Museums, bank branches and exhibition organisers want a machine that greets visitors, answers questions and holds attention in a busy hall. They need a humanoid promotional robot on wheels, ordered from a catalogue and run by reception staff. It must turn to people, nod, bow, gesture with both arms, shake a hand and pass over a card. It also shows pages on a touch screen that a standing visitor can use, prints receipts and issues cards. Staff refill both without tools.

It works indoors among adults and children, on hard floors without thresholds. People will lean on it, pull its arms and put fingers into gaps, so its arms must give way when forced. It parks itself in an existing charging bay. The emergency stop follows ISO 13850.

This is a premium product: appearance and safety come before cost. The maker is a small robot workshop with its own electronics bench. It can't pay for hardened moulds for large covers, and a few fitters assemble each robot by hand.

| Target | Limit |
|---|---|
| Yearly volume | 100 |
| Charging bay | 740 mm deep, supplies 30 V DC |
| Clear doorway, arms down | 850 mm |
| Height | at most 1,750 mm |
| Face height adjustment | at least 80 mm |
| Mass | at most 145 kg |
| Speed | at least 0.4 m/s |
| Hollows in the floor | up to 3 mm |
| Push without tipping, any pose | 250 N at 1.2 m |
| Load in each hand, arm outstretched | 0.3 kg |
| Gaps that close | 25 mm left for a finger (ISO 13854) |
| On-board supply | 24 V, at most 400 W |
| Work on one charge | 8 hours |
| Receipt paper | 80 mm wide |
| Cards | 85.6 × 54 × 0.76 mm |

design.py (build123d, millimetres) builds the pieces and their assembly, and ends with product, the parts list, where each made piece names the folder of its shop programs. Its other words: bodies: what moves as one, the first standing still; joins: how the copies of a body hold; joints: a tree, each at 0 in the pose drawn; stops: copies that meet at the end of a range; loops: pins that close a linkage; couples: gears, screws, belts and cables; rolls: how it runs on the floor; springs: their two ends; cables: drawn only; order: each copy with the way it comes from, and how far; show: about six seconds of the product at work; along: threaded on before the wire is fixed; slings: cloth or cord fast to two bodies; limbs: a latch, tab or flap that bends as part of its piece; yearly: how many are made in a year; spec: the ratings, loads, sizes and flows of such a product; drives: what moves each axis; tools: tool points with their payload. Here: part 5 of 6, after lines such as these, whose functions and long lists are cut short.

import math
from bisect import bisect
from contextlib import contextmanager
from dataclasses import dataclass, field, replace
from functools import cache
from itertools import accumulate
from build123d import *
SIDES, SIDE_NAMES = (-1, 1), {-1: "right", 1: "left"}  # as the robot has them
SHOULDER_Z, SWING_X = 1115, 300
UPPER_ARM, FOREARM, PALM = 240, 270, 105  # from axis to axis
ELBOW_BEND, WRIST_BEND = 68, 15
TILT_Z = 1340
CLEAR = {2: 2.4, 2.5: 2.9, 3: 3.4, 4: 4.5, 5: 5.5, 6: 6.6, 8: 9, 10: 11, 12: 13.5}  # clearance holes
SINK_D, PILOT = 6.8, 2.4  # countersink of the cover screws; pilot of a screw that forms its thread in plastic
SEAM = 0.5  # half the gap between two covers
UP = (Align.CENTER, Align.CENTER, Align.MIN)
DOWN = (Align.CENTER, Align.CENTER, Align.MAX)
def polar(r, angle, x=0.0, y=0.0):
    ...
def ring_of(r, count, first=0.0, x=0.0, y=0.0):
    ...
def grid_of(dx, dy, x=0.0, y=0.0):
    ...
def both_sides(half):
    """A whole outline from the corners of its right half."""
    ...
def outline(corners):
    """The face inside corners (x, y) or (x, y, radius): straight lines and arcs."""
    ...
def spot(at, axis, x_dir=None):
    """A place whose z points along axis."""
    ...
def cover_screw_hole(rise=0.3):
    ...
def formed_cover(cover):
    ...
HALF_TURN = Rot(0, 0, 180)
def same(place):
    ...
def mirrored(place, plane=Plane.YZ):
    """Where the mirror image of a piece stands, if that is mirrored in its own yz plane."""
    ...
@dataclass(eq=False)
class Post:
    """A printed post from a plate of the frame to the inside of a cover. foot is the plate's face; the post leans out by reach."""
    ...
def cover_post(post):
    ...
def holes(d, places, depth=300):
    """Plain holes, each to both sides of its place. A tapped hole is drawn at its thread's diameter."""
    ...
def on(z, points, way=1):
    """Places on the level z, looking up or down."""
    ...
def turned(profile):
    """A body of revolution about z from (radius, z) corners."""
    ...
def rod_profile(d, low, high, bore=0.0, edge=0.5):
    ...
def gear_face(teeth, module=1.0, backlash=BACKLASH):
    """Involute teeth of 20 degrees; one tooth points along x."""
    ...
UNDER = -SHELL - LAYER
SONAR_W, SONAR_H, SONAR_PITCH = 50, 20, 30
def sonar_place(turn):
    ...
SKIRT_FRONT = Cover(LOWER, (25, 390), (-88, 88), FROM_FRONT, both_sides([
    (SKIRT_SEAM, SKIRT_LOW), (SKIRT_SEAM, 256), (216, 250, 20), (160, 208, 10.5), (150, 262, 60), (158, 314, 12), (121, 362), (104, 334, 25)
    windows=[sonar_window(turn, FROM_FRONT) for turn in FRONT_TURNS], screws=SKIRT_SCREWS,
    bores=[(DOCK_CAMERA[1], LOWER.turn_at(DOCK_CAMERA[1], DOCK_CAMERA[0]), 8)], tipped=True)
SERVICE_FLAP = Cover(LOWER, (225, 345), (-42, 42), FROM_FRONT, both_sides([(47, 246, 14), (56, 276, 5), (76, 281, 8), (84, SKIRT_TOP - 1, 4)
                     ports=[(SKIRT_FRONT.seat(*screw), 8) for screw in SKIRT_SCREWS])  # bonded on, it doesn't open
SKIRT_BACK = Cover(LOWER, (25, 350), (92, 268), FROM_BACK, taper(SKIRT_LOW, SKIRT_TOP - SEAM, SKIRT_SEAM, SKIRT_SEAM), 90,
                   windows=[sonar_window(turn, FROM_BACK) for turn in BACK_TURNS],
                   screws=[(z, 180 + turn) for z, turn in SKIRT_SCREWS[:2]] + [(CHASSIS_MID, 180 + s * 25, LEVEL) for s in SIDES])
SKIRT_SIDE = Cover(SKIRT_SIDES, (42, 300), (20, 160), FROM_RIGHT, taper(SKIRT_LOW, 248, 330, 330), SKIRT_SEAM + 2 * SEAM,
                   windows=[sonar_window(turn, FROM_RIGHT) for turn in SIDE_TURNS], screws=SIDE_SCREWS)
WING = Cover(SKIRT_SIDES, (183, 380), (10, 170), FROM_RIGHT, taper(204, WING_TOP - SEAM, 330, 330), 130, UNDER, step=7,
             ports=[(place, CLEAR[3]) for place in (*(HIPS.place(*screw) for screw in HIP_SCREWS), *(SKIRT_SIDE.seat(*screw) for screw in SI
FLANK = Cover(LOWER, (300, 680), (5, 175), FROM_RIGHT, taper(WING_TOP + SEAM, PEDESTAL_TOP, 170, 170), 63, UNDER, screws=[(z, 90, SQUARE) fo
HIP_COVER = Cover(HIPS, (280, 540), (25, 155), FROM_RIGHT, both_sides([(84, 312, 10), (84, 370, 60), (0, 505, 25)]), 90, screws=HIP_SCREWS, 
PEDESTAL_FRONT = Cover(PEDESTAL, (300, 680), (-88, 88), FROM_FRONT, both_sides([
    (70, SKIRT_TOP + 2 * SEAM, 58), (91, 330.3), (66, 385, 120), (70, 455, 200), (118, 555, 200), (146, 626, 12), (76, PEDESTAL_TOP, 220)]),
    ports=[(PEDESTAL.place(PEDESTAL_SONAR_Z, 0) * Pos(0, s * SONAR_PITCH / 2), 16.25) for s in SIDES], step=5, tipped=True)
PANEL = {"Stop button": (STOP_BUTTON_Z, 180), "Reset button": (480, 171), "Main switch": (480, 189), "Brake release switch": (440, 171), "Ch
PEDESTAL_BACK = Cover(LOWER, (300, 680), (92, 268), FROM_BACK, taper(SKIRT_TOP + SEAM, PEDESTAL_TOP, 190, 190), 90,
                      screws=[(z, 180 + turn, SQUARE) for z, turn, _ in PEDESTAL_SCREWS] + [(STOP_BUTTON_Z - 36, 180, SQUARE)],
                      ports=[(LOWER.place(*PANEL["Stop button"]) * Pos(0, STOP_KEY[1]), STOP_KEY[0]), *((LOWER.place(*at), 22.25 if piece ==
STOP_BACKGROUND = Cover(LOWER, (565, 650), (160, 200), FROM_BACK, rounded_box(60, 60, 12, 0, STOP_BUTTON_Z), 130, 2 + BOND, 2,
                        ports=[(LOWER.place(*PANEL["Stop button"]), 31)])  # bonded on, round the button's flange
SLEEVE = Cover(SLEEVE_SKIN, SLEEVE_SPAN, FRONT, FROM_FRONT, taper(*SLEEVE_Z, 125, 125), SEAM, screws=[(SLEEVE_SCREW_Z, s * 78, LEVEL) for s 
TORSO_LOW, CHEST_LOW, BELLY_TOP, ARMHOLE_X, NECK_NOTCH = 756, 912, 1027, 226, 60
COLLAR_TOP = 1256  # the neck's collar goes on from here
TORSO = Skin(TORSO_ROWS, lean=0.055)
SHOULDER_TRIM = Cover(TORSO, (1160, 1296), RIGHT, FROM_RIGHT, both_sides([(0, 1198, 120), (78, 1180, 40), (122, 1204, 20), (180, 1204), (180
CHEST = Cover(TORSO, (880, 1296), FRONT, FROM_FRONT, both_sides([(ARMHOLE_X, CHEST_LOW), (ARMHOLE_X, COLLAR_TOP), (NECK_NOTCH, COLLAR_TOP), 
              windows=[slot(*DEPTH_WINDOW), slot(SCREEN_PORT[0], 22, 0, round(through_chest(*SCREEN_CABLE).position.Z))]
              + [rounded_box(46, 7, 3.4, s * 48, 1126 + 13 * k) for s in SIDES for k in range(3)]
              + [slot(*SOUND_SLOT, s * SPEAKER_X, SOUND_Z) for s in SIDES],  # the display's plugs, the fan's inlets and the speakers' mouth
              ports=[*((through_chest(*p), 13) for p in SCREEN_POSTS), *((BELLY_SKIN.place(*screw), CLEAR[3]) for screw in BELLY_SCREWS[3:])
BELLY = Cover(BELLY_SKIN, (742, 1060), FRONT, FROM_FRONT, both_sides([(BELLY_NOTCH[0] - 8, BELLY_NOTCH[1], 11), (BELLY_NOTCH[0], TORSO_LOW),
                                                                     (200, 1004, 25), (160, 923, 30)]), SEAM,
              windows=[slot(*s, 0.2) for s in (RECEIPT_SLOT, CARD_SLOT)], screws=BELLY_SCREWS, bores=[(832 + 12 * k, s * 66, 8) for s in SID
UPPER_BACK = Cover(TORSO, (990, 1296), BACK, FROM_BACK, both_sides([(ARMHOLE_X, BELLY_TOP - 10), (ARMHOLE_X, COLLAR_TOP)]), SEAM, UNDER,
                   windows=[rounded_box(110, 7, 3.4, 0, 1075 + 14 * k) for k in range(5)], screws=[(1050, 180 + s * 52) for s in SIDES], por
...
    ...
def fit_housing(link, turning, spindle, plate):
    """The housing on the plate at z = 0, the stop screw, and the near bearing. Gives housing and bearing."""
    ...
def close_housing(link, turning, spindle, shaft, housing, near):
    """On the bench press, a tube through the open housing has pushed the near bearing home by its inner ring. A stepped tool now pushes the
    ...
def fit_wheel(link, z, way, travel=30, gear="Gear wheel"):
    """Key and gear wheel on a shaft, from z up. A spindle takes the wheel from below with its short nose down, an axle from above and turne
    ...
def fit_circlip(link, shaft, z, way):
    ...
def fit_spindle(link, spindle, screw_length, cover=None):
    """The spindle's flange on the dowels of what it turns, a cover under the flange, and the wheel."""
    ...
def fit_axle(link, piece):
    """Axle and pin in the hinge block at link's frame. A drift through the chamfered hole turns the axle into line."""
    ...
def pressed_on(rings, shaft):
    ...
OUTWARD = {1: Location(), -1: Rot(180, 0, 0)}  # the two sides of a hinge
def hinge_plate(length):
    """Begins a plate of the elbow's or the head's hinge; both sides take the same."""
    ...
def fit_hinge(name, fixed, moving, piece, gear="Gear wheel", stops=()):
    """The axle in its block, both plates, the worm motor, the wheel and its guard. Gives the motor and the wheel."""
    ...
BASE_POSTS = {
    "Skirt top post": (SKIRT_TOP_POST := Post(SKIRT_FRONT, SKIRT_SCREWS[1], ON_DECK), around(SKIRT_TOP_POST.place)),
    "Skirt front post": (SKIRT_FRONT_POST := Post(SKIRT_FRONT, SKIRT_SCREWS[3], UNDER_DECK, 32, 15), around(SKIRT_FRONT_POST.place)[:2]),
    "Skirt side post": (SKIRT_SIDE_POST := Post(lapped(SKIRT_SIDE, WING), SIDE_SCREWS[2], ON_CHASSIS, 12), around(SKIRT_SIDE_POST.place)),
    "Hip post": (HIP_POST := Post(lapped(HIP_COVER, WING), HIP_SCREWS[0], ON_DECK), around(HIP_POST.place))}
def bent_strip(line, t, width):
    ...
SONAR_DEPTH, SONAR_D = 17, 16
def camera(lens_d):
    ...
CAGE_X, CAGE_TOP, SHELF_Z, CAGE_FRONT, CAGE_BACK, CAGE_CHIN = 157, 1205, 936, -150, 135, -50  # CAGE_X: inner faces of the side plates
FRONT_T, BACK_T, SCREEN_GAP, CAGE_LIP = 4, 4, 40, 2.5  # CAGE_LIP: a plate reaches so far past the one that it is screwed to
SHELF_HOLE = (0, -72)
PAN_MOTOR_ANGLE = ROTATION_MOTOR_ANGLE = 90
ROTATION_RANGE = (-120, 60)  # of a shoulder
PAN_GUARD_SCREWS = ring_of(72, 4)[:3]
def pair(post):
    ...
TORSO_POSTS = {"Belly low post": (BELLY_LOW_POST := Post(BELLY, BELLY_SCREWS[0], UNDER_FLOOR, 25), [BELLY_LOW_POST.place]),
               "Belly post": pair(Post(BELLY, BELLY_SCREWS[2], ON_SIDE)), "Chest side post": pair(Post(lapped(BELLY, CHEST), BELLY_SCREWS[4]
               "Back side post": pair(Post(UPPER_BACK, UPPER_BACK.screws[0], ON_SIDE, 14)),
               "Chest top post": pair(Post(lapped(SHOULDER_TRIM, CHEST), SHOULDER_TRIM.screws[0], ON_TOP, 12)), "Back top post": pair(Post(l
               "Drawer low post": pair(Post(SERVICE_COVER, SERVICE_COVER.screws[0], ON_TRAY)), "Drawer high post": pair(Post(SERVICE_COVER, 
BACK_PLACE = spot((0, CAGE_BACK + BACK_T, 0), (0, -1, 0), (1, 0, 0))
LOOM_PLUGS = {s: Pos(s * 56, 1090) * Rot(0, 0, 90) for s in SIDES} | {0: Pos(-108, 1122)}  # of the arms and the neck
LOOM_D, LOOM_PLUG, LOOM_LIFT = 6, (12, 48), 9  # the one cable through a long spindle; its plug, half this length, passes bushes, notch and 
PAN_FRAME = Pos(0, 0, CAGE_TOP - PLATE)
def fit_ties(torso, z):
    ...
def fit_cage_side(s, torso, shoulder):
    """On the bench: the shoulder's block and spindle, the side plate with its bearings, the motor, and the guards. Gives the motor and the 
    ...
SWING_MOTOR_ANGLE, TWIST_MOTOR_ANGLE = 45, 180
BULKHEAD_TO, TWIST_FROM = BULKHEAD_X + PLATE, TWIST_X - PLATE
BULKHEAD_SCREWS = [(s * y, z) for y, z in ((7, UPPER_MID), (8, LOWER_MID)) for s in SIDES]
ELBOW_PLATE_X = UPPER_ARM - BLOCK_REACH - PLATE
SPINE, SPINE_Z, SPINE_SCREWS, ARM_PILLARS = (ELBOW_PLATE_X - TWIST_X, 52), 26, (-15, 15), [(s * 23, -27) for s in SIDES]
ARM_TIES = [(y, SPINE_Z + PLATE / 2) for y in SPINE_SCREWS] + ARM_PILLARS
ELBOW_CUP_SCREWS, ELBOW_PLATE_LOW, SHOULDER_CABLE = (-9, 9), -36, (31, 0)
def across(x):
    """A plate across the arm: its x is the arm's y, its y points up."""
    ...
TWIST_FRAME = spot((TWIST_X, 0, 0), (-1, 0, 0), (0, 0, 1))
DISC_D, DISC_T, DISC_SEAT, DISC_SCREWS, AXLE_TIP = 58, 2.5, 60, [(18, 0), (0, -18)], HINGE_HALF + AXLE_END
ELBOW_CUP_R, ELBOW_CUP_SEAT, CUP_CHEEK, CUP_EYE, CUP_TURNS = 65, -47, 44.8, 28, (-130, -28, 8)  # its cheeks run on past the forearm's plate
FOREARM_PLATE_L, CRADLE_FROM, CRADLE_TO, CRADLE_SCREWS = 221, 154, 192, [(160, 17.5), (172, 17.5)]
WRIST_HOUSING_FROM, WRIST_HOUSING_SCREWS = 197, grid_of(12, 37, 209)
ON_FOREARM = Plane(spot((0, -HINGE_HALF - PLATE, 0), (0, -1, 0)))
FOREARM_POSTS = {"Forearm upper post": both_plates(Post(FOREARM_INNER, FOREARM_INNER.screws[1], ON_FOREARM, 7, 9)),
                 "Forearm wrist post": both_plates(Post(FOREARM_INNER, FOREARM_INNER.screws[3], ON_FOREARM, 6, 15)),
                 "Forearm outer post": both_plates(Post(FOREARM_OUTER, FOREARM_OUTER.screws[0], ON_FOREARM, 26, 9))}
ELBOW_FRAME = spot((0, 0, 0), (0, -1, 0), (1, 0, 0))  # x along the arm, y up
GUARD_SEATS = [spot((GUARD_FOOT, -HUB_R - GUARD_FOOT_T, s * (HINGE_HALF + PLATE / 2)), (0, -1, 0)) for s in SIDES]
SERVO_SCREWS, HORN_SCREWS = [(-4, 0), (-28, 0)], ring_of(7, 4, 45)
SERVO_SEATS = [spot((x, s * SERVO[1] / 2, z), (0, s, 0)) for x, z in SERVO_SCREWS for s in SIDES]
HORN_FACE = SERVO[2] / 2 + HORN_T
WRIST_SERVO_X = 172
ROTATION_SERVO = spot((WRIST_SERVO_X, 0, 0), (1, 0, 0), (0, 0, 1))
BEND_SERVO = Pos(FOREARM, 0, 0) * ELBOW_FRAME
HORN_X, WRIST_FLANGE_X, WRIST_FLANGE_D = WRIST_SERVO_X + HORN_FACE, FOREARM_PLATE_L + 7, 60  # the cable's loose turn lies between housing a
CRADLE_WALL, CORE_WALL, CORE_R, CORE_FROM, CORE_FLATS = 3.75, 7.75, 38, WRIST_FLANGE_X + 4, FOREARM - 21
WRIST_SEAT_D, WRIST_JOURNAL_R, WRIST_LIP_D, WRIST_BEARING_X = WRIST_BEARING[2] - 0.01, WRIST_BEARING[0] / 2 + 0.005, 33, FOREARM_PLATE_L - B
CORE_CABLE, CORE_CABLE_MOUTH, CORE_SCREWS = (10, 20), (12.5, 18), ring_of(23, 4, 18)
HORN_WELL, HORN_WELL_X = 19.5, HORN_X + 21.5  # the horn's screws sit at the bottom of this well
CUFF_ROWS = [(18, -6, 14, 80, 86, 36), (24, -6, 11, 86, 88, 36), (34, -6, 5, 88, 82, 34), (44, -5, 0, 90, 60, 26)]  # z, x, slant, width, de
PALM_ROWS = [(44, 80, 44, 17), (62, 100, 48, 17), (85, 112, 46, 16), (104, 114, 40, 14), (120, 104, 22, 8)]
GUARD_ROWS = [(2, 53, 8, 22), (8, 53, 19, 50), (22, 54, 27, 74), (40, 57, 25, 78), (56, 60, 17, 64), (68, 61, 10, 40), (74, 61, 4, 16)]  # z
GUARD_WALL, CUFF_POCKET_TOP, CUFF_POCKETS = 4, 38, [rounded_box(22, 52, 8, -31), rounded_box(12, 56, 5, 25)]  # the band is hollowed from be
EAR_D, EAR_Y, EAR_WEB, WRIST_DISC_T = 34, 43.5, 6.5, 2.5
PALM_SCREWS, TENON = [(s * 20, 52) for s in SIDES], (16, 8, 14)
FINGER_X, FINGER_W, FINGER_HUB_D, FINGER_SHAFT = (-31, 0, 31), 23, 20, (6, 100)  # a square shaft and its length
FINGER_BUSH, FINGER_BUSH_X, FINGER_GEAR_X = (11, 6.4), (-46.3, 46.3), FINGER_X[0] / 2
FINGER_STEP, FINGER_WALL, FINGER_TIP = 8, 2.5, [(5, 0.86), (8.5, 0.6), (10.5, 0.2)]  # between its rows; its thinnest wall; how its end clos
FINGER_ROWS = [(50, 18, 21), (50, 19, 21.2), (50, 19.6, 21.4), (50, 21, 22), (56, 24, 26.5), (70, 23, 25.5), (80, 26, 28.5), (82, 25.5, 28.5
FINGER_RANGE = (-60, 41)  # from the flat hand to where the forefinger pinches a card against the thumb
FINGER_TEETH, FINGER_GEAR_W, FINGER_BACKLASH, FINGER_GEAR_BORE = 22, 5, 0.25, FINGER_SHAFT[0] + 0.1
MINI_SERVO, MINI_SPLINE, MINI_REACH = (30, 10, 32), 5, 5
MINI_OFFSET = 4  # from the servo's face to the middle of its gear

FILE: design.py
MINI_PLACE = spot((FINGER_GEAR_X + MINI_OFFSET, 0, PALM - FINGER_TEETH), (-1, 0, 0), (0, 0, 1))
THUMB_ROOT, THUMB_WAY, THUMB_PEG = (-38, -14, 66), (-3.4, -6, 2.6), (14, 12)
THUMB_PLACE = spot(THUMB_ROOT, THUMB_WAY) * Pos(0, 0, 20)
TOUCH_PAD, TOUCH_PLACE = (24, 18, 3), spot((-33, 14, 73), (0, -1, 0), (1, 0, 0))


def boxy_loft(rows):
    return loft([Plane.XY.offset(z) * RectangleRounded(w, d, r) for z, w, d, r in rows])


EAR_SEATS = [spot((x, s * (HORN_FACE + EAR_WEB), z), (0, s, 0)) for s in SIDES for x, z in ring_of(7, 4, 45 - WRIST_BEND)[::2]]
DISC_SEATS = [spot((0, s * EAR_Y, 0), (0, s, 0)) for s in SIDES]


@made(*WHITE_NYLON)
def make_wrist_cuff():
    band = loft([Pos(x, 0, z) * Rot(0, slant, 0) * RectangleRounded(w, d, r) for z, x, slant, w, d, r in CUFF_ROWS])
    guard, hollow = (loft([Pos(x - wall, 0, z) * Ellipse(t / 2, d / 2 - wall) for z, x, t, d in rows]) for rows, wall in ((GUARD_ROWS, 0), (GUARD_ROWS[1:-1], GUARD_WALL)))
    with BuildPart() as cuff:
        add(guard)
        add(hollow, mode=Mode.SUBTRACT)
        add(band)
        with BuildSketch():
            add([outline(pocket) for pocket in CUFF_POCKETS])
        extrude(amount=CUFF_POCKET_TOP, mode=Mode.SUBTRACT)
        with Locations((47, 0, 31)):
            Box(35, 8, 16)
        with BuildSketch(Plane.XZ):
            add(outline(both_sides([(EAR_D / 2, -EAR_D / 2, EAR_D / 2), (EAR_D / 2, 24)])))
        extrude(amount=EAR_Y, both=True)
        holes(2 * CORE_R, [spot((0, 0, 0), (0, 1, 0))], 2 * HORN_FACE)
        with Locations([(x, 0, CUFF_ROWS[-1][0]) for x, _ in PALM_SCREWS]):
            Box(*TENON, align=UP)
        holes(CLEAR[3], [spot((x, 0, z), (0, 1, 0)) for x, z in PALM_SCREWS], 8)
        holes(CLEAR[2.5], EAR_SEATS, 2 * EAR_WEB + 1)
        holes(5, [seat * Pos(0, 0, 15) for seat in EAR_SEATS], 30)
        holes(PILOT, DISC_SEATS, 22)
        holes(16, [(0, 0, 40)], 20)  # the cable's slack swings in it
    return cuff.part


@made(*WHITE_NYLON)
def make_wrist_disc():
    """It covers the screws in an ear of the cuff."""
    blank, sink = turned([(0, 0), (EAR_D / 2, 0), (EAR_D / 2, WRIST_DISC_T - 1), (EAR_D / 2 - 1.5, WRIST_DISC_T), (0, WRIST_DISC_T)]), cover_screw_hole()
    with BuildPart() as disc:
        add(blank)
        with Locations((0, 0, WRIST_DISC_T)):
            add(sink, mode=Mode.SUBTRACT)
    return disc.part


def mini_servo_room(play, **mode):
    with Locations(MINI_PLACE * Pos(7.5 - MINI_SERVO[0] / 2, 0, play)):
        Box(MINI_SERVO[0] + 2 * play, MINI_SERVO[1] + 2 * play, MINI_SERVO[2] + 2 * play, align=DOWN, **mode)


PALM_SEATS = [spot((x, -7, z), (0, -1, 0)) for x, z in [*PALM_SCREWS, *((s * 26, 86.5) for s in SIDES)]]

def palm(side):
    """side -1: the palm's half, with the ball of the thumb; 1: the back of the hand."""
    whole, knuckles = boxy_loft(PALM_ROWS), spot((0, 0, PALM), (1, 0, 0))
    with BuildPart() as half:
        add(whole)
        if side < 0:
            with Locations(THUMB_PLACE):
                Cone(19, 14, 24, align=DOWN)
            holes(THUMB_PEG[0] + 0.2, [THUMB_PLACE], 2 * THUMB_PEG[1] + 1)
        split(bisect_by=Plane.XZ, keep=Keep.TOP if side < 0 else Keep.BOTTOM)
        with Locations([Pos(x, 0, PALM) * Rot(8 * (side < 0), 0, 0) * Pos(0, 0, -FINGER_HUB_D / 2 - 1) for x in FINGER_X]):  # in the palm the slots fall away before the closed fingers
            Box(FINGER_W + 0.6, 60, 40, align=UP, mode=Mode.SUBTRACT)
        holes(FINGER_BUSH[0] + 0.4, [knuckles], FINGER_SHAFT[1])
        holes(FINGER_TEETH + 3.2, [Pos(FINGER_GEAR_X, 0, 0) * knuckles], FINGER_X[1] - FINGER_X[0] - FINGER_W + 1)
        holes(FINGER_TEETH + 3.2, [Pos(FINGER_GEAR_X, 0, -FINGER_TEETH) * knuckles], FINGER_GEAR_W + 0.6)
        holes(MINI_SPLINE + 2, [MINI_PLACE], 17)
        mini_servo_room(0.15, mode=Mode.SUBTRACT)
        with Locations([(x, 0, CUFF_ROWS[-1][0]) for x, _ in PALM_SCREWS]):
            Box(TENON[0] + 0.5, TENON[1] + 0.1, TENON[2] + 0.5, align=UP, mode=Mode.SUBTRACT)
        with Locations((0, 0, 40)):
            Box(14, 10, 25, align=UP, mode=Mode.SUBTRACT)  # way of the cable
        with Locations((-14, 0, 61)):
            Box(24, 10, 10, align=UP, mode=Mode.SUBTRACT)
        if side < 0:
            holes(CLEAR[3], PALM_SEATS, 16)
            holes(6, [seat * Pos(0, 0, 15) for seat in PALM_SEATS], 30)
        else:
            holes(PILOT, PALM_SEATS, 42)
            with Locations(TOUCH_PLACE):
                Box(TOUCH_PAD[0] + 1, TOUCH_PAD[1] + 1, 20, align=UP, mode=Mode.SUBTRACT)
    return half.part


@made(*WHITE_NYLON)
def make_left_palm():
    return palm(-1)


@made(*WHITE_NYLON)
def make_left_hand_back():
    return palm(1)


@made(*WHITE_NYLON)
def make_right_palm():
    return mirror(palm(-1), Plane.YZ)


@made(*WHITE_NYLON)
def make_right_hand_back():
    return mirror(palm(1), Plane.YZ)


def square_bore(side=FINGER_SHAFT[0] + 0.2):
    Box(side, side, 60, mode=Mode.SUBTRACT)


@made(*GREY_NYLON)
def make_finger():
    """About its shaft, which is z; x runs on from the palm. A waist marks each knuckle. It is hollow, and its powder leaves through the hub."""
    at, places = (0, 0), []
    for angle, _, _ in FINGER_ROWS:
        at = polar(FINGER_STEP * bool(places), angle, *at)
        places.append(spot((*at, 0), (*polar(1, angle), 0), (0, 0, 1)))
    sections = [place * Ellipse(width / 2, thickness / 2) for place, (_, thickness, width) in zip(places, FINGER_ROWS)]
    body = loft(sections + [places[-1] * Pos(0, 0, on_by) * Ellipse(share * FINGER_ROWS[-1][2] / 2, share * FINGER_ROWS[-1][1] / 2) for on_by, share in FINGER_TIP])
    room = loft([places[k] * Circle(min(row[1] for row in FINGER_ROWS[k - 1:k + 2]) / 2 - FINGER_WALL) for k in range(2, len(places), 2)] + [places[-1] * Pos(0, 0, 5) * Circle(4)], ruled=True)
    with BuildPart() as finger:
        Cylinder(FINGER_HUB_D / 2, FINGER_W)
        add(body)
        add(room, mode=Mode.SUBTRACT)
        holes(4, [places[1]], 20)
        square_bore()
    return finger.part


@made(*NYLON)
def make_finger_bush():
    """A round journal on the square shaft."""
    with BuildPart() as bush:
        Cylinder(FINGER_BUSH[0] / 2, FINGER_BUSH[1])
        square_bore()
    return bush.part


@made(*GREY_NYLON)
def make_thumb():
    return turned([(0, -THUMB_PEG[1]), (THUMB_PEG[0] / 2, -THUMB_PEG[1]), (THUMB_PEG[0] / 2, 0), (12, 0), (14, 20, 40), (11, 52, 10), (0, 52)])


def finger_gear():
    face = gear_face(FINGER_TEETH, backlash=FINGER_BACKLASH)
    extrude(face, FINGER_GEAR_W / 2, both=True)


@made("brass C360", "brass")
def make_finger_gear():
    with BuildPart() as gear:
        finger_gear()
        square_bore(FINGER_GEAR_BORE)
    return gear.part


@bought("servo gear module 1, 22 teeth x 5, for a 5 mm spline", "brass", "brass", 15)
def make_finger_pinion():
    with BuildPart() as gear:
        finger_gear()
        holes(CLEAR[2.5], [(0, 0)])
        holes(MINI_SPLINE, [(0, 0, -MINI_OFFSET)], 2 * MINI_REACH)  # splined, and drawn round
    return gear.part


@bought("square key steel 6 x 6 x 100", "stainless steel", "stainless steel", 28)
def make_finger_shaft():
    with BuildPart() as shaft:
        Box(FINGER_SHAFT[0], *FINGER_SHAFT)
        chamfer(shaft.edges().filter_by(Axis.Z), 0.3)
    return shaft.part


MINI_UNIT = "mini bus servo 30 x 10 x 32, 12 V, RS-485, 0.5 N m rated, 1 N m stall, steel gears, splined output"


@bought(MINI_UNIT, "aluminium", "red anodised aluminium", 27)
def make_finger_servo():
    with BuildPart() as case:
        with Locations((7.5 - MINI_SERVO[0] / 2, 0)):
            Box(*MINI_SERVO, align=DOWN)
        holes(MINI_SPLINE + 0.1, [(0, 0)], 16.2)
    return case.part


@bought(MINI_UNIT, "steel", "steel", 2, threads_in(2.5, on(MINI_REACH, [(0, 0)]), 5))
def make_finger_servo_spline():
    return turned([(0, -8), (MINI_SPLINE / 2, -8), (MINI_SPLINE / 2, MINI_REACH), (1.25, MINI_REACH), (1.25, 0), (0, 0)])


@bought("capacitive touch sensor 24 x 18, 5 to 12 V, RS-485", "FR4", "green plastic", 3)
def make_touch_sensor():
    with BuildPart() as sensor:
        Box(*TOUCH_PAD[:2], BOARD_T, align=UP)
        Box(8, 5, TOUCH_PAD[2], align=UP)
    return sensor.part


def fit_hand(s, hand):
    """hand's frame is the left hand's; the right one is its mirror image."""
    side, flip = SIDE_NAMES[s], same if s > 0 else mirrored
    knuckles = spot((0, 0, PALM), (1, 0, 0), (0, 0, 1))
    fingers = Link(f"{side} fingers", hand.frame * knuckles)
    servo = hand.at(flip(MINI_PLACE) * (Location() if s > 0 else HALF_TURN))
    rotor = Link(f"{side} finger rotor", servo.frame)
    back = hand.put(f"{side.capitalize()} hand back", way=(0, 1, 0))
    join(hand.put("Touch sensor", flip(TOUCH_PLACE)), back, "glue")
    with group(f"{side} fingers", hand.way(0, -1, 0), 30):
        parts = unit(hand.way(0, -1, 0), 10, servo.add("Finger servo"), rotor.add("Finger servo spline"))
        pinion = rotor.put("Finger pinion", Pos(0, 0, MINI_OFFSET) * Rot(0, 0, 180 / FINGER_TEETH), 10)
        rotor.screws("Button", 2.5, 5, on(MINI_OFFSET + FINGER_GEAR_W / 2, [(0, 0)]))
        gear = fingers.put("Finger gear", Pos(0, 0, s * FINGER_GEAR_X), 10)
        fingers.put("Finger shaft", travel=80)
        for x in sorted(FINGER_X + FINGER_BUSH_X, key=lambda x: abs(x - s * FINGER_GEAR_X)):
            fingers.put("Finger" if x in FINGER_X else "Finger bush", Pos(0, 0, x), 70, (0, 0, math.copysign(1, x - s * FINGER_GEAR_X)))
    front = hand.put(f"{side.capitalize()} palm", way=(0, -1, 0), travel=120)
    hand.put_all("Tapping screw", [flip(seat) for seat in PALM_SEATS], 40)
    join(hand.put("Thumb", flip(THUMB_PLACE), 16), front, "glue")
    joint(fingers.name, "hinge", hand, fingers, (0, 0, 1), FINGER_RANGE)  # stiff fingers that turn at the knuckles only
    joint(rotor.name, "hinge", hand, rotor, (0, 0, 1))
    COUPLES.append({"follows": rotor.name, "drive": fingers.name, "ratio": s, "between": [pinion, gear]})
    drive(fingers.name, parts, 0.5, 1, 140, False)
    TOOLS.append({"on": front, "at": hand.point(0, -40, PALM), "payload_kg": 0.3})


def fit_servo(holder, turning, place, way, wall):
    parts = unit(holder.way(*way), 60, holder.add("Wrist servo", place), turning.add("Wrist servo horn", place))
    holder.at(place).screws("Cap", 2.5, round(wall + 4.25), [seat * Pos(0, 0, wall) for seat in SERVO_SEATS])
    return parts


def fit_wrist(s, forearm):
    side = SIDE_NAMES[s]
    wrist, bent = Link(f"{side} wrist", forearm.frame), Link(f"{side} hand", forearm.frame)
    cuff = bent.at(Pos(FOREARM, 0, 0) * Rot(0, 90 - WRIST_BEND, 0))
    with group(f"{side} wrist cradle", forearm.way(1, 0, 0), 60):
        forearm.put("Wrist cradle")
        turner = fit_servo(forearm, wrist, ROTATION_SERVO, (-1, 0, 0), CRADLE_WALL)
    fixed, axial, on_plates = forearm.at(across(0)), wrist.at(across(0)), lambda points: [spot((x, k * (HINGE_HALF + PLATE), z), (0, k, 0)) for x, z in points for k in SIDES]
    with group(f"{side} wrist housing", wrist.way(1, 0, 0), 40):
        housing, seat = fixed.put("Wrist housing"), Pos(0, 0, WRIST_BEARING_X)
        outer, inner = unit(wrist.way(1, 0, 0), 12, fixed.add("Wrist bearing outer ring", seat), axial.add("Wrist bearing inner ring", seat))
        join(outer, housing, "press")
        with group(f"{side} wrist core", wrist.way(1, 0, 0), 40):
            wrist.put("Wrist core")
            spindle = axial.put("Wrist spindle", way=(0, 0, -1), travel=10)
            axial.put_all("Long cover screw", on(WRIST_FLANGE_X + 0.04, CORE_SCREWS, -1), 18)
        pressed_on([inner, fit_bearing(fixed, wrist, housing, WRIST_HOUSING_FROM, -1)], spindle)
        fit_circlip(axial, spindle, WRIST_HOUSING_FROM, -1)
    forearm.screws("Button", 3, 14, on_plates(WRIST_HOUSING_SCREWS))
    axial.screws("Cap", 2.5, 25, on(HORN_WELL_X, HORN_SCREWS))
    forearm.put_all("Tapping screw", on_plates(CRADLE_SCREWS), 22)  # last, so that the spindle lines the servo up
    bender = fit_servo(wrist, bent, BEND_SERVO, (1, 0, 0), CORE_WALL)
    cuff.put("Wrist cuff", travel=60)
    cuff.screws("Cap", 2.5, 10, EAR_SEATS)
    cuff.put_all("Wrist disc", DISC_SEATS, 10)
    cuff.put_all("Cover screw", [seat * Pos(0, 0, WRIST_DISC_T - 0.04) for seat in DISC_SEATS], 14)
    hand = cuff.at(Location() if s > 0 else HALF_TURN)
    fit_hand(s, hand)
    joint(f"{side} wrist rotation", "hinge", forearm, wrist.at(Pos(WRIST_SERVO_X, 0, 0)), (1, 0, 0), (-90, 90))
    joint(f"{side} wrist bend", "hinge", wrist, cuff, (0, -1, 0), (-30 - WRIST_BEND, 42 - WRIST_BEND))
    drive(f"{side} wrist rotation", turner, 2, 4.1, 120, False)
    drive(f"{side} wrist bend", bender, 2, 4.1, 120, False)
    return wrist, hand


def arm_frame(s):
    """The right arm is the left one, turned half round."""
    return Pos(s * SWING_X, 0, SHOULDER_Z) * (Location() if s > 0 else HALF_TURN)


def fit_shoulder(s, shoulder, arm):
    """The two plates that swing about the block. Their bearings line them up on the axle before the bulkhead is screwed to them."""
    side, down = SIDE_NAMES[s], arm_frame(s) * OUTWARD[-1]
    block, plates = Link(shoulder.name, down), Link(arm.name, down)
    axle = fit_axle(block, "Shoulder axle")
    block.put("Axle sleeve", Pos(0, 0, BLOCK_T / 2), 75)
    with group(f"{side} shoulder lower plate", plates.way(0, 0, 1), 40):
        plate = plates.put("Shoulder lower plate", Pos(0, 0, SHOULDER_DROP + PLATE) * OUTWARD[-1])
        pressed_on([fit_bearing(plates, block, plate, SHOULDER_DROP, -1)], axle)
    wheel = fit_wheel(block, SHOULDER_DROP + BEARING_W, 1)
    fit_circlip(block, axle, SHOULDER_DROP + AXLE_END - 5, 1)
    motor = fit_motor(plates.at(Pos(0, 0, SHOULDER_DROP)), f"{side} shoulder swing", LARGE_MOTOR, -s * SWING_MOTOR_ANGLE, block)
    with group(f"{side} shoulder upper plate", plates.way(0, 0, -1), 40):
        plate = plates.put("Shoulder upper plate", Pos(0, 0, -HINGE_HALF - PLATE))
        pressed_on([fit_bearing(plates, block, plate, -HINGE_HALF - BEARING_W, 1)], axle)
        fit_cable_bushes(arm, "Small", plate, on(HINGE_HALF + PLATE, [SHOULDER_CABLE]))
    with group(f"{side} bulkhead", arm.way(1, 0, 0), 40):
        bulkhead = arm.at(across(BULKHEAD_X))
        plate = bulkhead.put("Shoulder bulkhead")
        fit_cable_bushes(bulkhead, "Small", plate, on(0, [(0, 0)], -1))
        fit_dowels(bulkhead, plate, on(PLATE, PLATE_DOWELS))
    arm.at(across(BULKHEAD_TO - 0.05)).screws("Countersunk", 4, 16, on(0, BULKHEAD_SCREWS))
    geared_joint(f"{side} shoulder swing", shoulder, arm, (0, 0, -s), (0, 90), motor, wheel, 60)


def fit_upper_arm(s, arm, twist):
    side, fixed, turning = SIDE_NAMES[s], arm.at(TWIST_FRAME), twist.at(TWIST_FRAME)
    shaft, wheel = fit_spindle(fixed, SHORT, 14)
    with group(f"{side} twist frame", twist.way(1, 0, 0), 80):
        housing, near = fit_housing(turning, fixed, SHORT, twist.put("Twist plate", across(TWIST_FROM)))
        motor = fit_motor(turning, f"{side} elbow rotation", SMALL_MOTOR, TWIST_MOTOR_ANGLE, fixed)
        spine = twist.at(Pos(TWIST_X + SPINE[0] / 2, 0, SPINE_Z))
        spine.put("Arm spine")
        twist.at(across(TWIST_X)).put_all("Arm pillar", on(0, ARM_PILLARS))
        twist.at(across(TWIST_FROM)).screws("Button", 4, 16, on(0, ARM_TIES, -1))
        fit_driver(spine, Pos(0, 0, PLATE))
    close_housing(turning, fixed, SHORT, shaft, housing, near)
    with group(f"{side} elbow block", twist.way(1, 0, 0), 20):
        end = twist.at(across(ELBOW_PLATE_X))
        fit_block(twist.at(Pos(UPPER_ARM, 0, 0) * ELBOW_FRAME * OUTWARD[-s]))
        fit_cable_bushes(end, "Small", end.put("Elbow plate", way=(0, 0, -1)), on(0, [(0, 0)], -1))
        end.screws("Cap", 5, 20, on(0, FLANGE_SCREWS, -1))
    twist.at(across(ELBOW_PLATE_X + PLATE)).screws("Button", 4, 16, on(0, ARM_TIES))
    geared_joint(f"{side} elbow rotation", arm, twist, (1, 0, 0), (-90, 90), motor, wheel, 90)


def fit_arm_covers(s, arm, twist, forearm):
    side, elbow = SIDE_NAMES[s], twist.at(Pos(UPPER_ARM, 0, 0) * ELBOW_FRAME)
    left, flip = Link(arm.name), (lambda place: arm_frame(1) * place) if s > 0 else (lambda place: mirrored(arm_frame(1) * place))
    front = fit_cover(left, f"Shoulder shell {'ab'[s < 0]}", SHOULDER_SHELL, flip, 80)
    join(fit_cover(left, f"{side.capitalize()} shoulder pad", SHOULDER_PAD, flip, 20), front, "glue")
    back = fit_cover(left, f"Shoulder shell {'ab'[s > 0]}", SHOULDER_SHELL, lambda place: flip(mirrored(place, Plane.XZ)), 80)
    join(fit_cover(left, f"{side.capitalize()} shoulder lid", SHOULDER_LID, flip, 40), back, "glue")
    elbow.put("Elbow cup", way=(0, -1, 0), travel=70)
    elbow.screws("Cap", 3, 18, [spot((-BLOCK_REACH - PLATE / 2, ELBOW_CUP_SEAT, z), (0, -1, 0)) for z in ELBOW_CUP_SCREWS])
    guard = forearm.at(ELBOW_FRAME)
    guard.put("Elbow guard", way=(0, -1, 0), travel=50)
    guard.screws("Button", 3, 12, GUARD_SEATS)
    fit_posts(forearm, FOREARM_POSTS, ON_FOREARM)
    fit_cover(forearm, "Forearm inner", FOREARM_INNER, travel=90)
    fit_cover(forearm, "Forearm outer", FOREARM_OUTER, travel=60)
    fit_cover(twist, "Upper arm top", UPPER_TOP, travel=100)
    for letter, k, flip in (("a", 1, same), ("b", -1, lambda place: mirrored(place, Plane.XZ))):
        cap = twist.at(flip(Pos(UPPER_ARM, 0, 0) * ELBOW_FRAME))
        cap.put(f"Elbow cap {letter}", travel=70)
        cap.screws("Button", 3, 16, on(DISC_SEAT - 4, [(k * x, y) for x, y in CAP_SCREWS[1:]]))
        disc = cap.at(Pos(0, 0, DISC_SEAT) * Rot(0, 0, 45 * k - 45))
        disc.put("Elbow disc")
        disc.screws("Countersunk", 3, 20, on(DISC_T - 0.04, CAP_SCREWS[:1]))
        disc.put_all("Cover screw", on(DISC_T - 0.04, DISC_SCREWS), 14)
        fit_cover(twist, f"Biceps shell {letter}", BICEPS_SHELL, flip, 90)


def fit_arm(s, torso, shoulder):
    """The arm is built on the bench on its side plate, which is then screwed to the cage. For service it parts at the spindle's flange and the loom's plug. Gives its links."""
    side = SIDE_NAMES[s]
    arm, twist = Link(f"{side} upper arm", arm_frame(s)), Link(f"{side} elbow", arm_frame(s))
    forearm = Link(f"{side} forearm", arm_frame(s) * Pos(UPPER_ARM, 0, 0) * Rot(0, -ELBOW_BEND, 0))
    with group(f"{side} arm", (s, 0, 0), 130):
        motor, wheel = fit_cage_side(s, torso, shoulder)
        fit_shoulder(s, shoulder, arm)
        fit_upper_arm(s, arm, twist)
        hinge = ELBOW_FRAME * OUTWARD[-s]
        bender, elbow_wheel = fit_hinge(f"{side} elbow bend", twist.at(Pos(UPPER_ARM, 0, 0) * hinge), forearm.at(hinge), "Forearm plate")
        geared_joint(f"{side} elbow bend", twist, forearm, (0, -1, 0), (-ELBOW_BEND, 90 - ELBOW_BEND), bender, elbow_wheel, 90)
        wrist, hand = fit_wrist(s, forearm)
    geared_joint(f"{side} shoulder rotation", torso, shoulder, (0, 0, -s), ROTATION_RANGE, motor, wheel, 60)
    return arm, twist, forearm, wrist, hand


# ---------------------------------------------------------------- neck and head
NECK_D, NECK_LOW, NECK_WEB, NECK_WALL, NECK_TURN = 112, 1230, 4, 2.5, 90  # the spindle stands turned, with its dowels in the block's
TILT_FRAME = spot((0, 0, TILT_Z), (1, 0, 0), (0, 0, 1))
HEAD_PLATE_L, HEAD_TIES, HEAD_TIE_L, HEAD_SIDE_T = 150, [(96, -14), (96, 14), (140, 0)], 60, 5
HEAD_SIDE_X = HINGE_HALF + PLATE + HEAD_TIE_L
IN_HEAD = Plane(spot((HEAD_SIDE_X, 0, 0), (-1, 0, 0)))
HEAD_POSTS = {"Head post": pair(Post(HEAD_BACK, HEAD_BACK.screws[0], IN_HEAD, 50))}
FACE_CONTROLLER, USB_HUB = (Case((44, 30, 14), spot((s * HEAD_SIDE_X, 0, EAR_Z - 36), (-s, 0, 0), (0, -s, 0)), sockets=sockets) for s, sockets in zip(SIDES, (3, 5)))
HEAD_UNITS = {"Face controller": FACE_CONTROLLER, "Usb hub": USB_HUB}
HEAD_TOUCH = HEAD_SIDE.rest(1402, 96, False, (TOUCH_PAD[0] / 2, TOUCH_PAD[1] / 2))  # on the flat inside of the cover, under the ring of light
EAR_STUDS, EAR_STUD_L = [(0, z - EAR_Z) for z, *_ in HEAD_SIDE.screws], 30
FACE, FACE_Y, FACE_Z, FACE_T = (160, 160, 14), -84, 1422, 3
FACE_SCREWS, FACE_TIES, FACE_BRACKET_H = grid_of(130, 50), [(-48, FACE_Z + s * 14 - EAR_Z) for s in SIDES], 70
FACE_LINE = [(s * (HEAD_SIDE_X - FACE_T / 2), y) for s in SIDES for y in (FACE_Y + FACE[2] + FACE_T / 2, -38)[::s]]
FACE_BRACKET_PLACE = spot((0, 0, FACE_Z), (0, 1, 0), (1, 0, 0))


NECK_COLLAR_ROWS = [(COLLAR_TOP + 0.1, 0), (COLLAR_TOP + 4, 3), (COLLAR_TOP + 8, 11), (COLLAR_TOP + 11, 26)]  # z, and how far it lies inside the covers' rim; the chin nods over it


def neck_collar_body(wall):
    run = TORSO.run_at(COLLAR_TOP)
    rim = [Vector(*TORSO.point(run, turn)[:2]) for turn in range(0, 360, 15)]
    ring = lambda z, inset: Wire([Edge.make_spline([p - p.normalized() * (inset + 2 * wall - UNDER) + Vector(0, 0, z - wall) for p in rim], periodic=True, parameters=list(range(len(rim) + 1)))])
    return Solid.make_loft([ring(*row) for row in NECK_COLLAR_ROWS])


@made("PA12", "#14161f paint")
def make_neck_collar():
    """Bonded on the rim of the upper back, it closes the torso round the neck, between the shoulder trims."""
    dome, room = neck_collar_body(0), neck_collar_body(NECK_WALL)
    with BuildPart() as collar:
        add(dome)
        add(room, mode=Mode.SUBTRACT)
        Box(2 * (SHOULDER_TRIM.floor - SEAM), 300, 3000, mode=Mode.INTERSECT)
        with BuildSketch(Plane.XY.offset(COLLAR_TOP)), Locations((0, -NECK_NOTCH)):
            SlotCenterToCenter(2 * NECK_NOTCH, 2 * NECK_NOTCH, 90)
        extrude(amount=20, mode=Mode.SUBTRACT)
    return collar.part


@made("PA12", "#0b0b0d paint")
def make_neck_cover():
    """It is bonded under the flange of the spindle, clear of the screws' heads."""
    r, low = NECK_D / 2, NECK_LOW - (TILT_Z - BLOCK_REACH - FLANGE_T)
    cup = turned([(SPINDLE_D / 2 + 0.3, 0), (r - 3.5, 0), (r, -3.5), (r, low), (r - NECK_WALL, low), (r - NECK_WALL, -NECK_WEB - 2), (r - NECK_WALL - 2, -NECK_WEB), (SPINDLE_D / 2 + 0.3, -NECK_WEB)])
    with BuildPart() as cover:
        add(cup)
        holes(14, FLANGE_SCREWS, 12)
        holes(7, under(Rot(0, 0, PAN_MOTOR_ANGLE - NECK_TURN) * Pos(CENTRES, 0), SMALL_MOTOR.screws[::2]), 12)  # a driver reaches the pan motor's screws
    return cover.part


PAN_GUARD, PAN_GUARD_FOOT = (132, 104, NECK_LOW - 4 - CAGE_TOP), 4  # outside diameter, opening and height: it ends 4 under the neck cover


@made(*NYLON)
def make_pan_guard():
    """On the cage's top plate, it shuts the pan's gears in under the neck cover."""
    (d, opening, high), r = PAN_GUARD, PAN_GUARD[0] / 2 - NECK_WALL
    ring = turned([(r, 0), (d / 2, 0), (d / 2, high - 2.5), (d / 2 - 2.5, high), (opening / 2, high), (opening / 2, high - NECK_WALL), (r - 1, high - NECK_WALL), (r, high - NECK_WALL - 1)])
    with BuildPart() as guard:
        with BuildSketch():
            for x, y in PAN_GUARD_SCREWS:
                SlotCenterPoint((0.9 * x, 0.9 * y), (x, y), 10)
            Circle(r + 1, mode=Mode.SUBTRACT)
        extrude(amount=PAN_GUARD_FOOT)
        add(ring)
        holes(CLEAR[3], PAN_GUARD_SCREWS)
        holes(7, under(Rot(0, 0, PAN_MOTOR_ANGLE) * Pos(CENTRES, 0), SMALL_MOTOR.screws[1:2]))  # a driver reaches the pan motor's outer screw
    return guard.part


@made(*FRAME)
def make_head_hinge_plate():
    with BuildPart() as plate:
        hinge_plate(HEAD_PLATE_L)
        holes(4, HEAD_TIES)
        holes(STOP_SCREW, [TILT_STOP_AT])
        holes(3, NIP_SCREWS)
    return plate.part


def head_side_place(s):
    return spot((s * (HEAD_SIDE_X + HEAD_SIDE_T / 2) - HEAD_SIDE_T / 2, 0, EAR_Z), (1, 0, 0), (0, 1, 0))


HEAD_SIDE_TIES = [(y, TILT_Z + x - EAR_Z) for x, y in HEAD_TIES]


@made(*FRAME)
def make_head_side_plate():
    """Its x is the robot's y. Left and right are the same."""
    with BuildPart() as plate:
        with BuildSketch():
            add(outline(both_sides([(78, -62, 14), (84, -14, 14), (20, 62, 14)])))
        extrude(amount=HEAD_SIDE_T)
        holes(CLEAR[4], HEAD_SIDE_TIES)
        holes(CLEAR[3], FACE_TIES)
        holes(3, [*EAR_HOLES, *EAR_STUDS])
        holes(4, ears_of([USB_HUB], head_side_place(1)))
        post_holes(HEAD_POSTS, IN_HEAD, head_side_place(1), 2)
    return plate.part


@made(*FRAME)
def make_face_bracket():
    blank = bent_strip(FACE_LINE, FACE_T, FACE_BRACKET_H)
    with BuildPart() as bracket:
        add(blank)
        holes(CLEAR[3], on(FACE_Y + FACE[2], FACE_SCREWS), 10)
        holes(36, on(FACE_Y + FACE[2], [(s * 28, 0) for s in SIDES]), 10)
        holes(3, [spot((0, z + EAR_Z - FACE_Z, y), (1, 0, 0)) for y, z in FACE_TIES])
    return bracket.part


@bought("RGB LED matrix 160 x 160, 64 x 64, HUB75, 5 V, 4 A", "plastic", "black plastic", 190, threads_in(3, on(0, FACE_SCREWS, -1), 8))
def make_face_panel():
    with BuildPart() as panel:
        Box(*FACE, align=UP)
        holes(3, FACE_SCREWS, 16)
    return panel.part


@bought("HUB75 matrix controller with USB input, 5 V, 4 A passed on to the panel", "plastic", "black plastic", 25)
def make_face_controller():
    return cased_unit(FACE_CONTROLLER)


@bought("USB 2.0 hub with four ports, 5 V", "plastic", "black plastic", 20)
def make_usb_hub():
    return cased_unit(USB_HUB)

@bought("USB camera module 1920 x 1080", "plastic", "black plastic", 9)
def make_face_camera():
    return camera(8.9)


@bought("omnidirectional USB microphone capsule, 14 mm", "plastic", "black plastic", 4)
def make_microphone():
    return turned(rod_profile(MICROPHONE_D - 0.1, -14, -0.5, edge=0.3))


def fit_head(torso, neck):
    """The head is built on the bench on the cage's top plate."""
    head, frame, turning = Link("head"), torso.at(PAN_FRAME), neck.at(Rot(0, 0, NECK_TURN))
    with group("head", (0, 0, 1), 130):
        tilting = Link(neck.name, TILT_FRAME)
        fit_block(tilting)
        shaft, wheel = fit_spindle(turning, LONG, 18, "Neck cover")
        with group("cage top", (0, 0, -1), LONG.housing + 20):
            housing, near = fit_housing(frame.at(Rot(0, 0, NECK_TURN)), neck, LONG, frame.put("Cage top plate"))
            frame.put("Pan guard", Pos(0, 0, PLATE))
            frame.screws("Button", 3, 10, on(PLATE + PAN_GUARD_FOOT, PAN_GUARD_SCREWS))
        close_housing(frame, turning, LONG, shaft, housing, near)
        motor = fit_motor(frame, "head pan", SMALL_MOTOR, PAN_MOTOR_ANGLE, turning)
        nodder, tilt_wheel = fit_hinge("head tilt", tilting, head.at(TILT_FRAME), "Head hinge plate", "Tilt wheel", [TILT_STOP_AT])
        for s, (piece, box) in zip(SIDES, HEAD_UNITS.items()):
            side = head.at(spot((s * (HEAD_SIDE_X + HEAD_SIDE_T), 0, EAR_Z), (s, 0, 0), (0, s, 0)))
            side.standoffs(4, HEAD_TIE_L, on(-HEAD_SIDE_T - HEAD_TIE_L, HEAD_SIDE_TIES))
            with group(f"{SIDE_NAMES[s]} head plate", (s, 0, 0), 40):
                head.put("Head side plate", head_side_place(s))
                fit_unit(head, piece, box)
            side.screws("Button", 4, 12, on(0, HEAD_SIDE_TIES))
        with group("face", (0, -1, 0), 60):
            head.put("Face bracket", FACE_BRACKET_PLACE)
            back = head.at(spot((0, FACE_Y + FACE[2], FACE_Z), (0, -1, 0), (1, 0, 0)))
            back.put("Face panel")
            back.screws("Button", 3, 10, on(-FACE_T, FACE_SCREWS, -1))
        fit_posts(head, HEAD_POSTS, IN_HEAD)
        for s in SIDES:
            side = head.at(spot((s * (HEAD_SIDE_X + HEAD_SIDE_T), 0, EAR_Z), (s, 0, 0), (0, s, 0)))
            side.screws("Button", 3, 10, on(0, [(s * y, z) for y, z in FACE_TIES]))
            side.standoffs(3, EAR_STUD_L, on(0, EAR_STUDS))
            fit_board(side, "Ear light board", EAR_HOLES, Location())
    fit_ties(torso, CAGE_TOP - PLATE)
    geared_joint("head pan", torso, neck, (0, 0, 1), (-60, 60), motor, wheel, 90)
    geared_joint("head tilt", neck, head.at(TILT_FRAME), (0, 0, 1), (-20, 20), nodder, tilt_wheel, 60)
    return head


def fit_head_covers(head):
    sides = []
    for s, flip in zip(SIDES, (mirrored, same)):
        with group(f"{SIDE_NAMES[s]} head side", (s, 0, 0), 70):
            sides.append(fit_cover(head, "Head side", HEAD_SIDE, flip, screws=False))
            join(head.put("Touch sensor", flip(HEAD_TOUCH) * OUTWARD[-1], 10), sides[-1], "glue")
        fit_cover_screws(head, HEAD_SIDE, flip)
    fit_cover(head, "Head back", HEAD_BACK)
    with group("visor", (0, -1, 0), 140):
        visor = fit_cover(head, "Visor", VISOR)
        for place in HEAD_CAMERAS:
            join(head.at(place * Pos(0, 0, -3.5)).put("Face camera", way=(0, 0, -1)), visor, "glue")
        join(head.put("Microphone", CROWN, 20), visor, "glue")
    for side in sides:
        join(visor, side, "glue")  # double-sided tape, which a thread cuts for service


# ---------------------------------------------------------------- the formed covers
@made(*WHITE)
def make_skirt_front():
    return formed_cover(SKIRT_FRONT)


@made(*WHITE_NYLON)
def make_service_flap():
    return formed_cover(SERVICE_FLAP)


@made("PA12", "#f5c400 paint")
def make_stop_background():
    return formed_cover(STOP_BACKGROUND)


@made(*WHITE)
def make_skirt_back():
    return formed_cover(SKIRT_BACK)


@made(*WHITE)
def make_skirt_side():
    return formed_cover(SKIRT_SIDE)


@made(*BLACK)
def make_wing():
    return formed_cover(WING)


@made(*BLACK)
def make_flank():
    return formed_cover(FLANK)


@made(*WHITE)
def make_hip_cover():
    return formed_cover(HIP_COVER)


@made(*WHITE)
def make_pedestal_front():
    return formed_cover(PEDESTAL_FRONT)


@made(*WHITE)
def make_pedestal_back():
    return formed_cover(PEDESTAL_BACK)


@made(*BLACK)
def make_waist_sleeve():
    return formed_cover(SLEEVE)


@made(*BLACK)
def make_chest():
    return formed_cover(CHEST)


@made(*WHITE)
def make_belly():
    return formed_cover(BELLY)


@made(*BLACK)
def make_upper_back():
    return formed_cover(UPPER_BACK)


@made(*WHITE)
def make_service_cover():
    return formed_cover(SERVICE_COVER)


@made(*WHITE)
def make_left_shoulder_trim():
    return formed_cover(SHOULDER_TRIM)


@made(*WHITE)
def make_right_shoulder_trim():
    return mirror(make_left_shoulder_trim(), Plane.YZ)


@made("PC", "#0b0b0d plastic")
def make_visor():
    return formed_cover(VISOR)


@made(*BLACK)
def make_head_back():
    return formed_cover(HEAD_BACK)


@made(*OPAL)
def make_head_side():
    return formed_cover(HEAD_SIDE)


@made(*BLACK)
def make_shoulder_shell_a():
    """The front of the left shoulder, and the back of the right."""
    return formed_cover(SHOULDER_SHELL)


@made(*BLACK)
def make_shoulder_shell_b():
    return mirror(make_shoulder_shell_a(), Plane.YZ)


@made(*WHITE_NYLON)
def make_left_shoulder_pad():
    return formed_cover(SHOULDER_PAD)


@made(*WHITE_NYLON)
def make_right_shoulder_pad():
    return mirror(make_left_shoulder_pad(), Plane.YZ)


@made("PA12", "#0b0b0d paint")
def make_left_shoulder_lid():
    return formed_cover(SHOULDER_LID)


@made("PA12", "#0b0b0d paint")
def make_right_shoulder_lid():
    return mirror(make_left_shoulder_lid(), Plane.YZ)


@made(*BLACK)
def make_upper_arm_top():
    return formed_cover(UPPER_TOP)


@made(*WHITE)
def make_biceps_shell_a():
    return formed_cover(BICEPS_SHELL)


@made(*WHITE)
def make_biceps_shell_b():
    return mirror(make_biceps_shell_a(), Plane.YZ)


@made(*WHITE)
def make_forearm_inner():
    return formed_cover(FOREARM_INNER)


@made(*BLACK)
def make_forearm_outer():
    return formed_cover(FOREARM_OUTER)


# ---------------------------------------------------------------- the posts behind the covers
@made(*NYLON)
def make_skirt_top_post():
    return cover_post(BASE_POSTS["Skirt top post"][0])


@made(*NYLON)
def make_skirt_front_post():
    return cover_post(BASE_POSTS["Skirt front post"][0])


@made(*NYLON)
def make_skirt_side_post():
    return cover_post(BASE_POSTS["Skirt side post"][0])


@made(*NYLON)
def make_hip_post():
    return cover_post(BASE_POSTS["Hip post"][0])


@made(*NYLON)
def make_belly_low_post():
    return cover_post(TORSO_POSTS["Belly low post"][0])


@made(*NYLON)
def make_belly_post():
    return cover_post(TORSO_POSTS["Belly post"][0])


@made(*NYLON)
def make_chest_side_post():
    return cover_post(TORSO_POSTS["Chest side post"][0])


@made(*NYLON)
def make_back_side_post():
    return cover_post(TORSO_POSTS["Back side post"][0])


@made(*NYLON)
def make_chest_top_post():
    return cover_post(TORSO_POSTS["Chest top post"][0])


@made(*NYLON)
def make_back_top_post():
    return cover_post(TORSO_POSTS["Back top post"][0])


@made(*NYLON)
def make_drawer_low_post():
    return cover_post(TORSO_POSTS["Drawer low post"][0])


@made(*NYLON)
def make_drawer_high_post():
    return cover_post(TORSO_POSTS["Drawer high post"][0])


@made(*NYLON)
def make_forearm_upper_post():
    return cover_post(FOREARM_POSTS["Forearm upper post"][0])


@made(*NYLON)
def make_forearm_wrist_post():
    return cover_post(FOREARM_POSTS["Forearm wrist post"][0])


@made(*NYLON)
def make_forearm_outer_post():
    return cover_post(FOREARM_POSTS["Forearm outer post"][0])


@made(*NYLON)
def make_head_post():
    return cover_post(HEAD_POSTS["Head post"][0])


# ---------------------------------------------------------------- cables
# Rails:   24 V (29.4 on charge) from two 12 V 65 Ah batteries in series, in 16 mm2 through the 80 A main fuse and the battery guard, which the main switch turns on.
#          All drives at their rating take 55 A with the electronics, and 83 A for a moment at their limits; the computer plans the moves so that 400 W is not passed.
#          The charger's 2.5 mm2 lead has a 20 A fuse of its own at the battery, in the main fuse's holder. Dock and cable bring 30 V DC, and their mains supplies stay outside the robot
#          DRIVE 24 V, from the power board's battery terminal out through the drive contactor and back. Its fuses: wheel controller 30 A; deck boards 10 A; servo converter (12 V 15 A) 10 A;
#          torso 30 A, which the left fuse module parts into 7.5 A for each board on the back plate and 5 A for the board in each arm.
#          LOGIC 24 V, from the battery terminal through a 10 A fuse: amplifier, printer, dispenser, fan, and the converter to 12 V 10 A and 5 V 8 A.
#          The right fuse module parts these. 12 V: 5 A for computer and router; 2 A for the display; 3 A for the 16 obstacle sensors (down the harness), the torso's USB hub and the ear lights.
#          5 V: 5 A for the head. The servos' 12 V: 3 A for each arm.
# Data:    the computer's sockets go to the head's hub, the display's HDMI, the depth camera, the RS-485 bus, the torso's hub, the dispenser's RS-232, the amplifier and the router.
#          The torso's hub serves the display's touch, the printer, and down the harness the lidar, the docking camera and the service socket.
# Stop:    both contacts of the stop button go to the safety relay, which drops the contactor and the wheel controller's enable at once, and watches the contactor's mirror contact.
#          Twisting the button out starts nothing: the reset button does. Brakes close without current. The key switch lifts the wheels' brakes from the charger's
#          battery outlet, also when stopped, switched off or cut off by the guard.
#          The two strips of the safety edge run from the relay's edge input through one half and then the other, to a single 8.2 kohm resistor that is spliced in where the halves' leads fork.
#          Either half, pressed, shorts it. The relay's signal contact is wired to both deck boards, which back lift and waist out of the gap. If the edge is
#          still pressed after 0.15 s, when the gap can have closed by 10 mm, the relay drops the contactor; while the reset button is held, the boards then only open the gap.
# Drivers: each board has two bridges, two fused brake outputs, and an RS-485 line and a potentiometer input for each encoder. Its processor sets each bridge's
#          current limit (2.9 A at most, twice the motor's rating at most), reads the current and the fault signal, and closes the brake on a fault or an obstacle.
#          Its logic regulator takes 42 V, and a suppressor clamps the rail from 33 V.
#          Deck boards: lift, with one bridge spare; both waist actuators. Back plate: rotation and swing of each shoulder; pan and tilt. Upper arms: elbow rotation and bend.
#          Wheel controller: both hub motors with their Hall sensors and brakes. All hang on one RS-485 bus from the computer.
#          The servos' 12 V and the bus run down each arm's loom, past its board, and from servo to servo to the hand's touch sensor.
# Cores:   looms 0.5 mm2 for power and 0.14 for signals, wrist and hand 0.25, all in FEP. Each loom is threaded toward the torso with its 12 mm plug first, and twists over 190 mm.
# Slack:   the cables hang in a free bow under the elbow's axle and ahead of the wrist's servo, lie in a loose turn round the wrist's spindle, and roll in a loop in the drawer.
# A cable with several cores is drawn as one line, without the splices where it forks and the ties that hold it to the frame
BEND = 3.3  # the radius that a cable is given, in diameters


@dataclass
class Slack:
    """A point of a free loop, and the cable's heading there."""
    at: tuple
    heading: tuple


def tied_run(d, stations):
    """Straight between its corners, and bent round them."""
    legs = [b - a for (_, a), (_, b) in zip(stations, stations[1:])]
    needs = [0, *(BEND * d * math.tan(math.radians(max(a.get_angle(b), 10) / 2)) for a, b in zip(legs, legs[1:])), 0]
    room = [0.98 * leg.length / (a + b or 1) for leg, a, b in zip(legs, needs, needs[1:])]
    through = [(*stations[0], legs[0])]
    for (name, corner), a, b, need, *shares in zip(stations[1:], legs, legs[1:], needs[1:], room, room[1:]):
        back = need * min(1, *shares)
        through += [(name, corner - a.normalized() * back, a), (name, corner + b.normalized() * back, b)]
    return through + [(*stations[-1], legs[-1])]


def cable(d, *way, finish="black rubber"):
    """way: a link, then corners in its frame, then the next link. A place at either end is a plug, which the cable leaves along z. From one Slack to the next it hangs free."""
    through, stations, lead, tied = [], [], 1.05 * BEND * d, False
    for item in way:
        if isinstance(item, Link):
            link = item
        elif isinstance(item, Slack):
            at, heading = Vector(link.point(*item.at)), Vector(link.way(*item.heading)).normalized()
            through += tied_run(d, stations + [(link.name, at - heading * lead), (link.name, at)])[bool(through):] if tied else [(link.name, at, heading)]
            stations, tied = [(link.name, at), (link.name, at + heading * lead)], False
        elif isinstance(item, Location):
            stations, tied = stations + [(link.name, Vector(link.at(item).point(0, 0, out))) for out in (0, lead)[::-1 if stations else 1]], True
        else:
            stations, tied = stations + [(link.name, Vector(link.point(*item)))], True
    through += tied_run(d, stations)[bool(through):]
    CABLES.append({"d": d, "finish": finish, "through": [[name, [round(v, 2) for v in at], [round(v, 3) for v in head.normalized()]] for name, at, head in through]})


def plug(board, at, height=12):
    """The top of a plug on a board that stands on its standoffs."""
    return board * Pos(*at, BOARD_LIFT + BOARD_T + height)


def driver_plug(board, motor=None):
    """Of rail and bus, or of the motor on the side -1 or 1."""
    return plug(board, DRIVER_PLUGS[{None: 0, -1: 1, 1: 2}[motor]][0])


def loom_end(k, way=1):
    """The end of a loom's plug from which the loom goes to its spindle, or the other one."""
    return BACK_PLACE * LOOM_PLUGS[k] * spot((way * LOOM_PLUG[1] / 2, 0, BACK_T + LOOM_LIFT), (way, 0, 0))


def beside(stud, way=1):
    """A second lug on a stud, which points along x."""
    return stud * Pos(way * STUD[0] / 2, 0, -3) * Rot(0, way * 90, 0)


def panel_tags(piece):
    """Just behind a switch or socket in the pedestal's back."""
    return tuple((PEDESTAL_BACK.seat(*PANEL[piece]) * (Pos(-9.5, 0, -19) if piece == "Stop button" else Pos(0, 0, -22))).position)


def sensor_lead(turn, side):
    """Where a lead leaves one end of an obstacle sensor."""
    return tuple((sonar_place(turn) * Pos(side * SONAR_W / 2, 0, 4 - SONAR_DEPTH)).position)


HARNESS_FOOT, DECK_FORK, SHELF_FORK, HEAD_FORK, BRAKE_FORK = (14, -238, 208), (0, -98, 328), (*SHELF_HOLE, 1000), (-56, 0, 1356), (0, 210, 230)  # where cables branch
EDGE_FORK, SIGNAL_FORK = (24, -104, 324), (16, -92, 316)
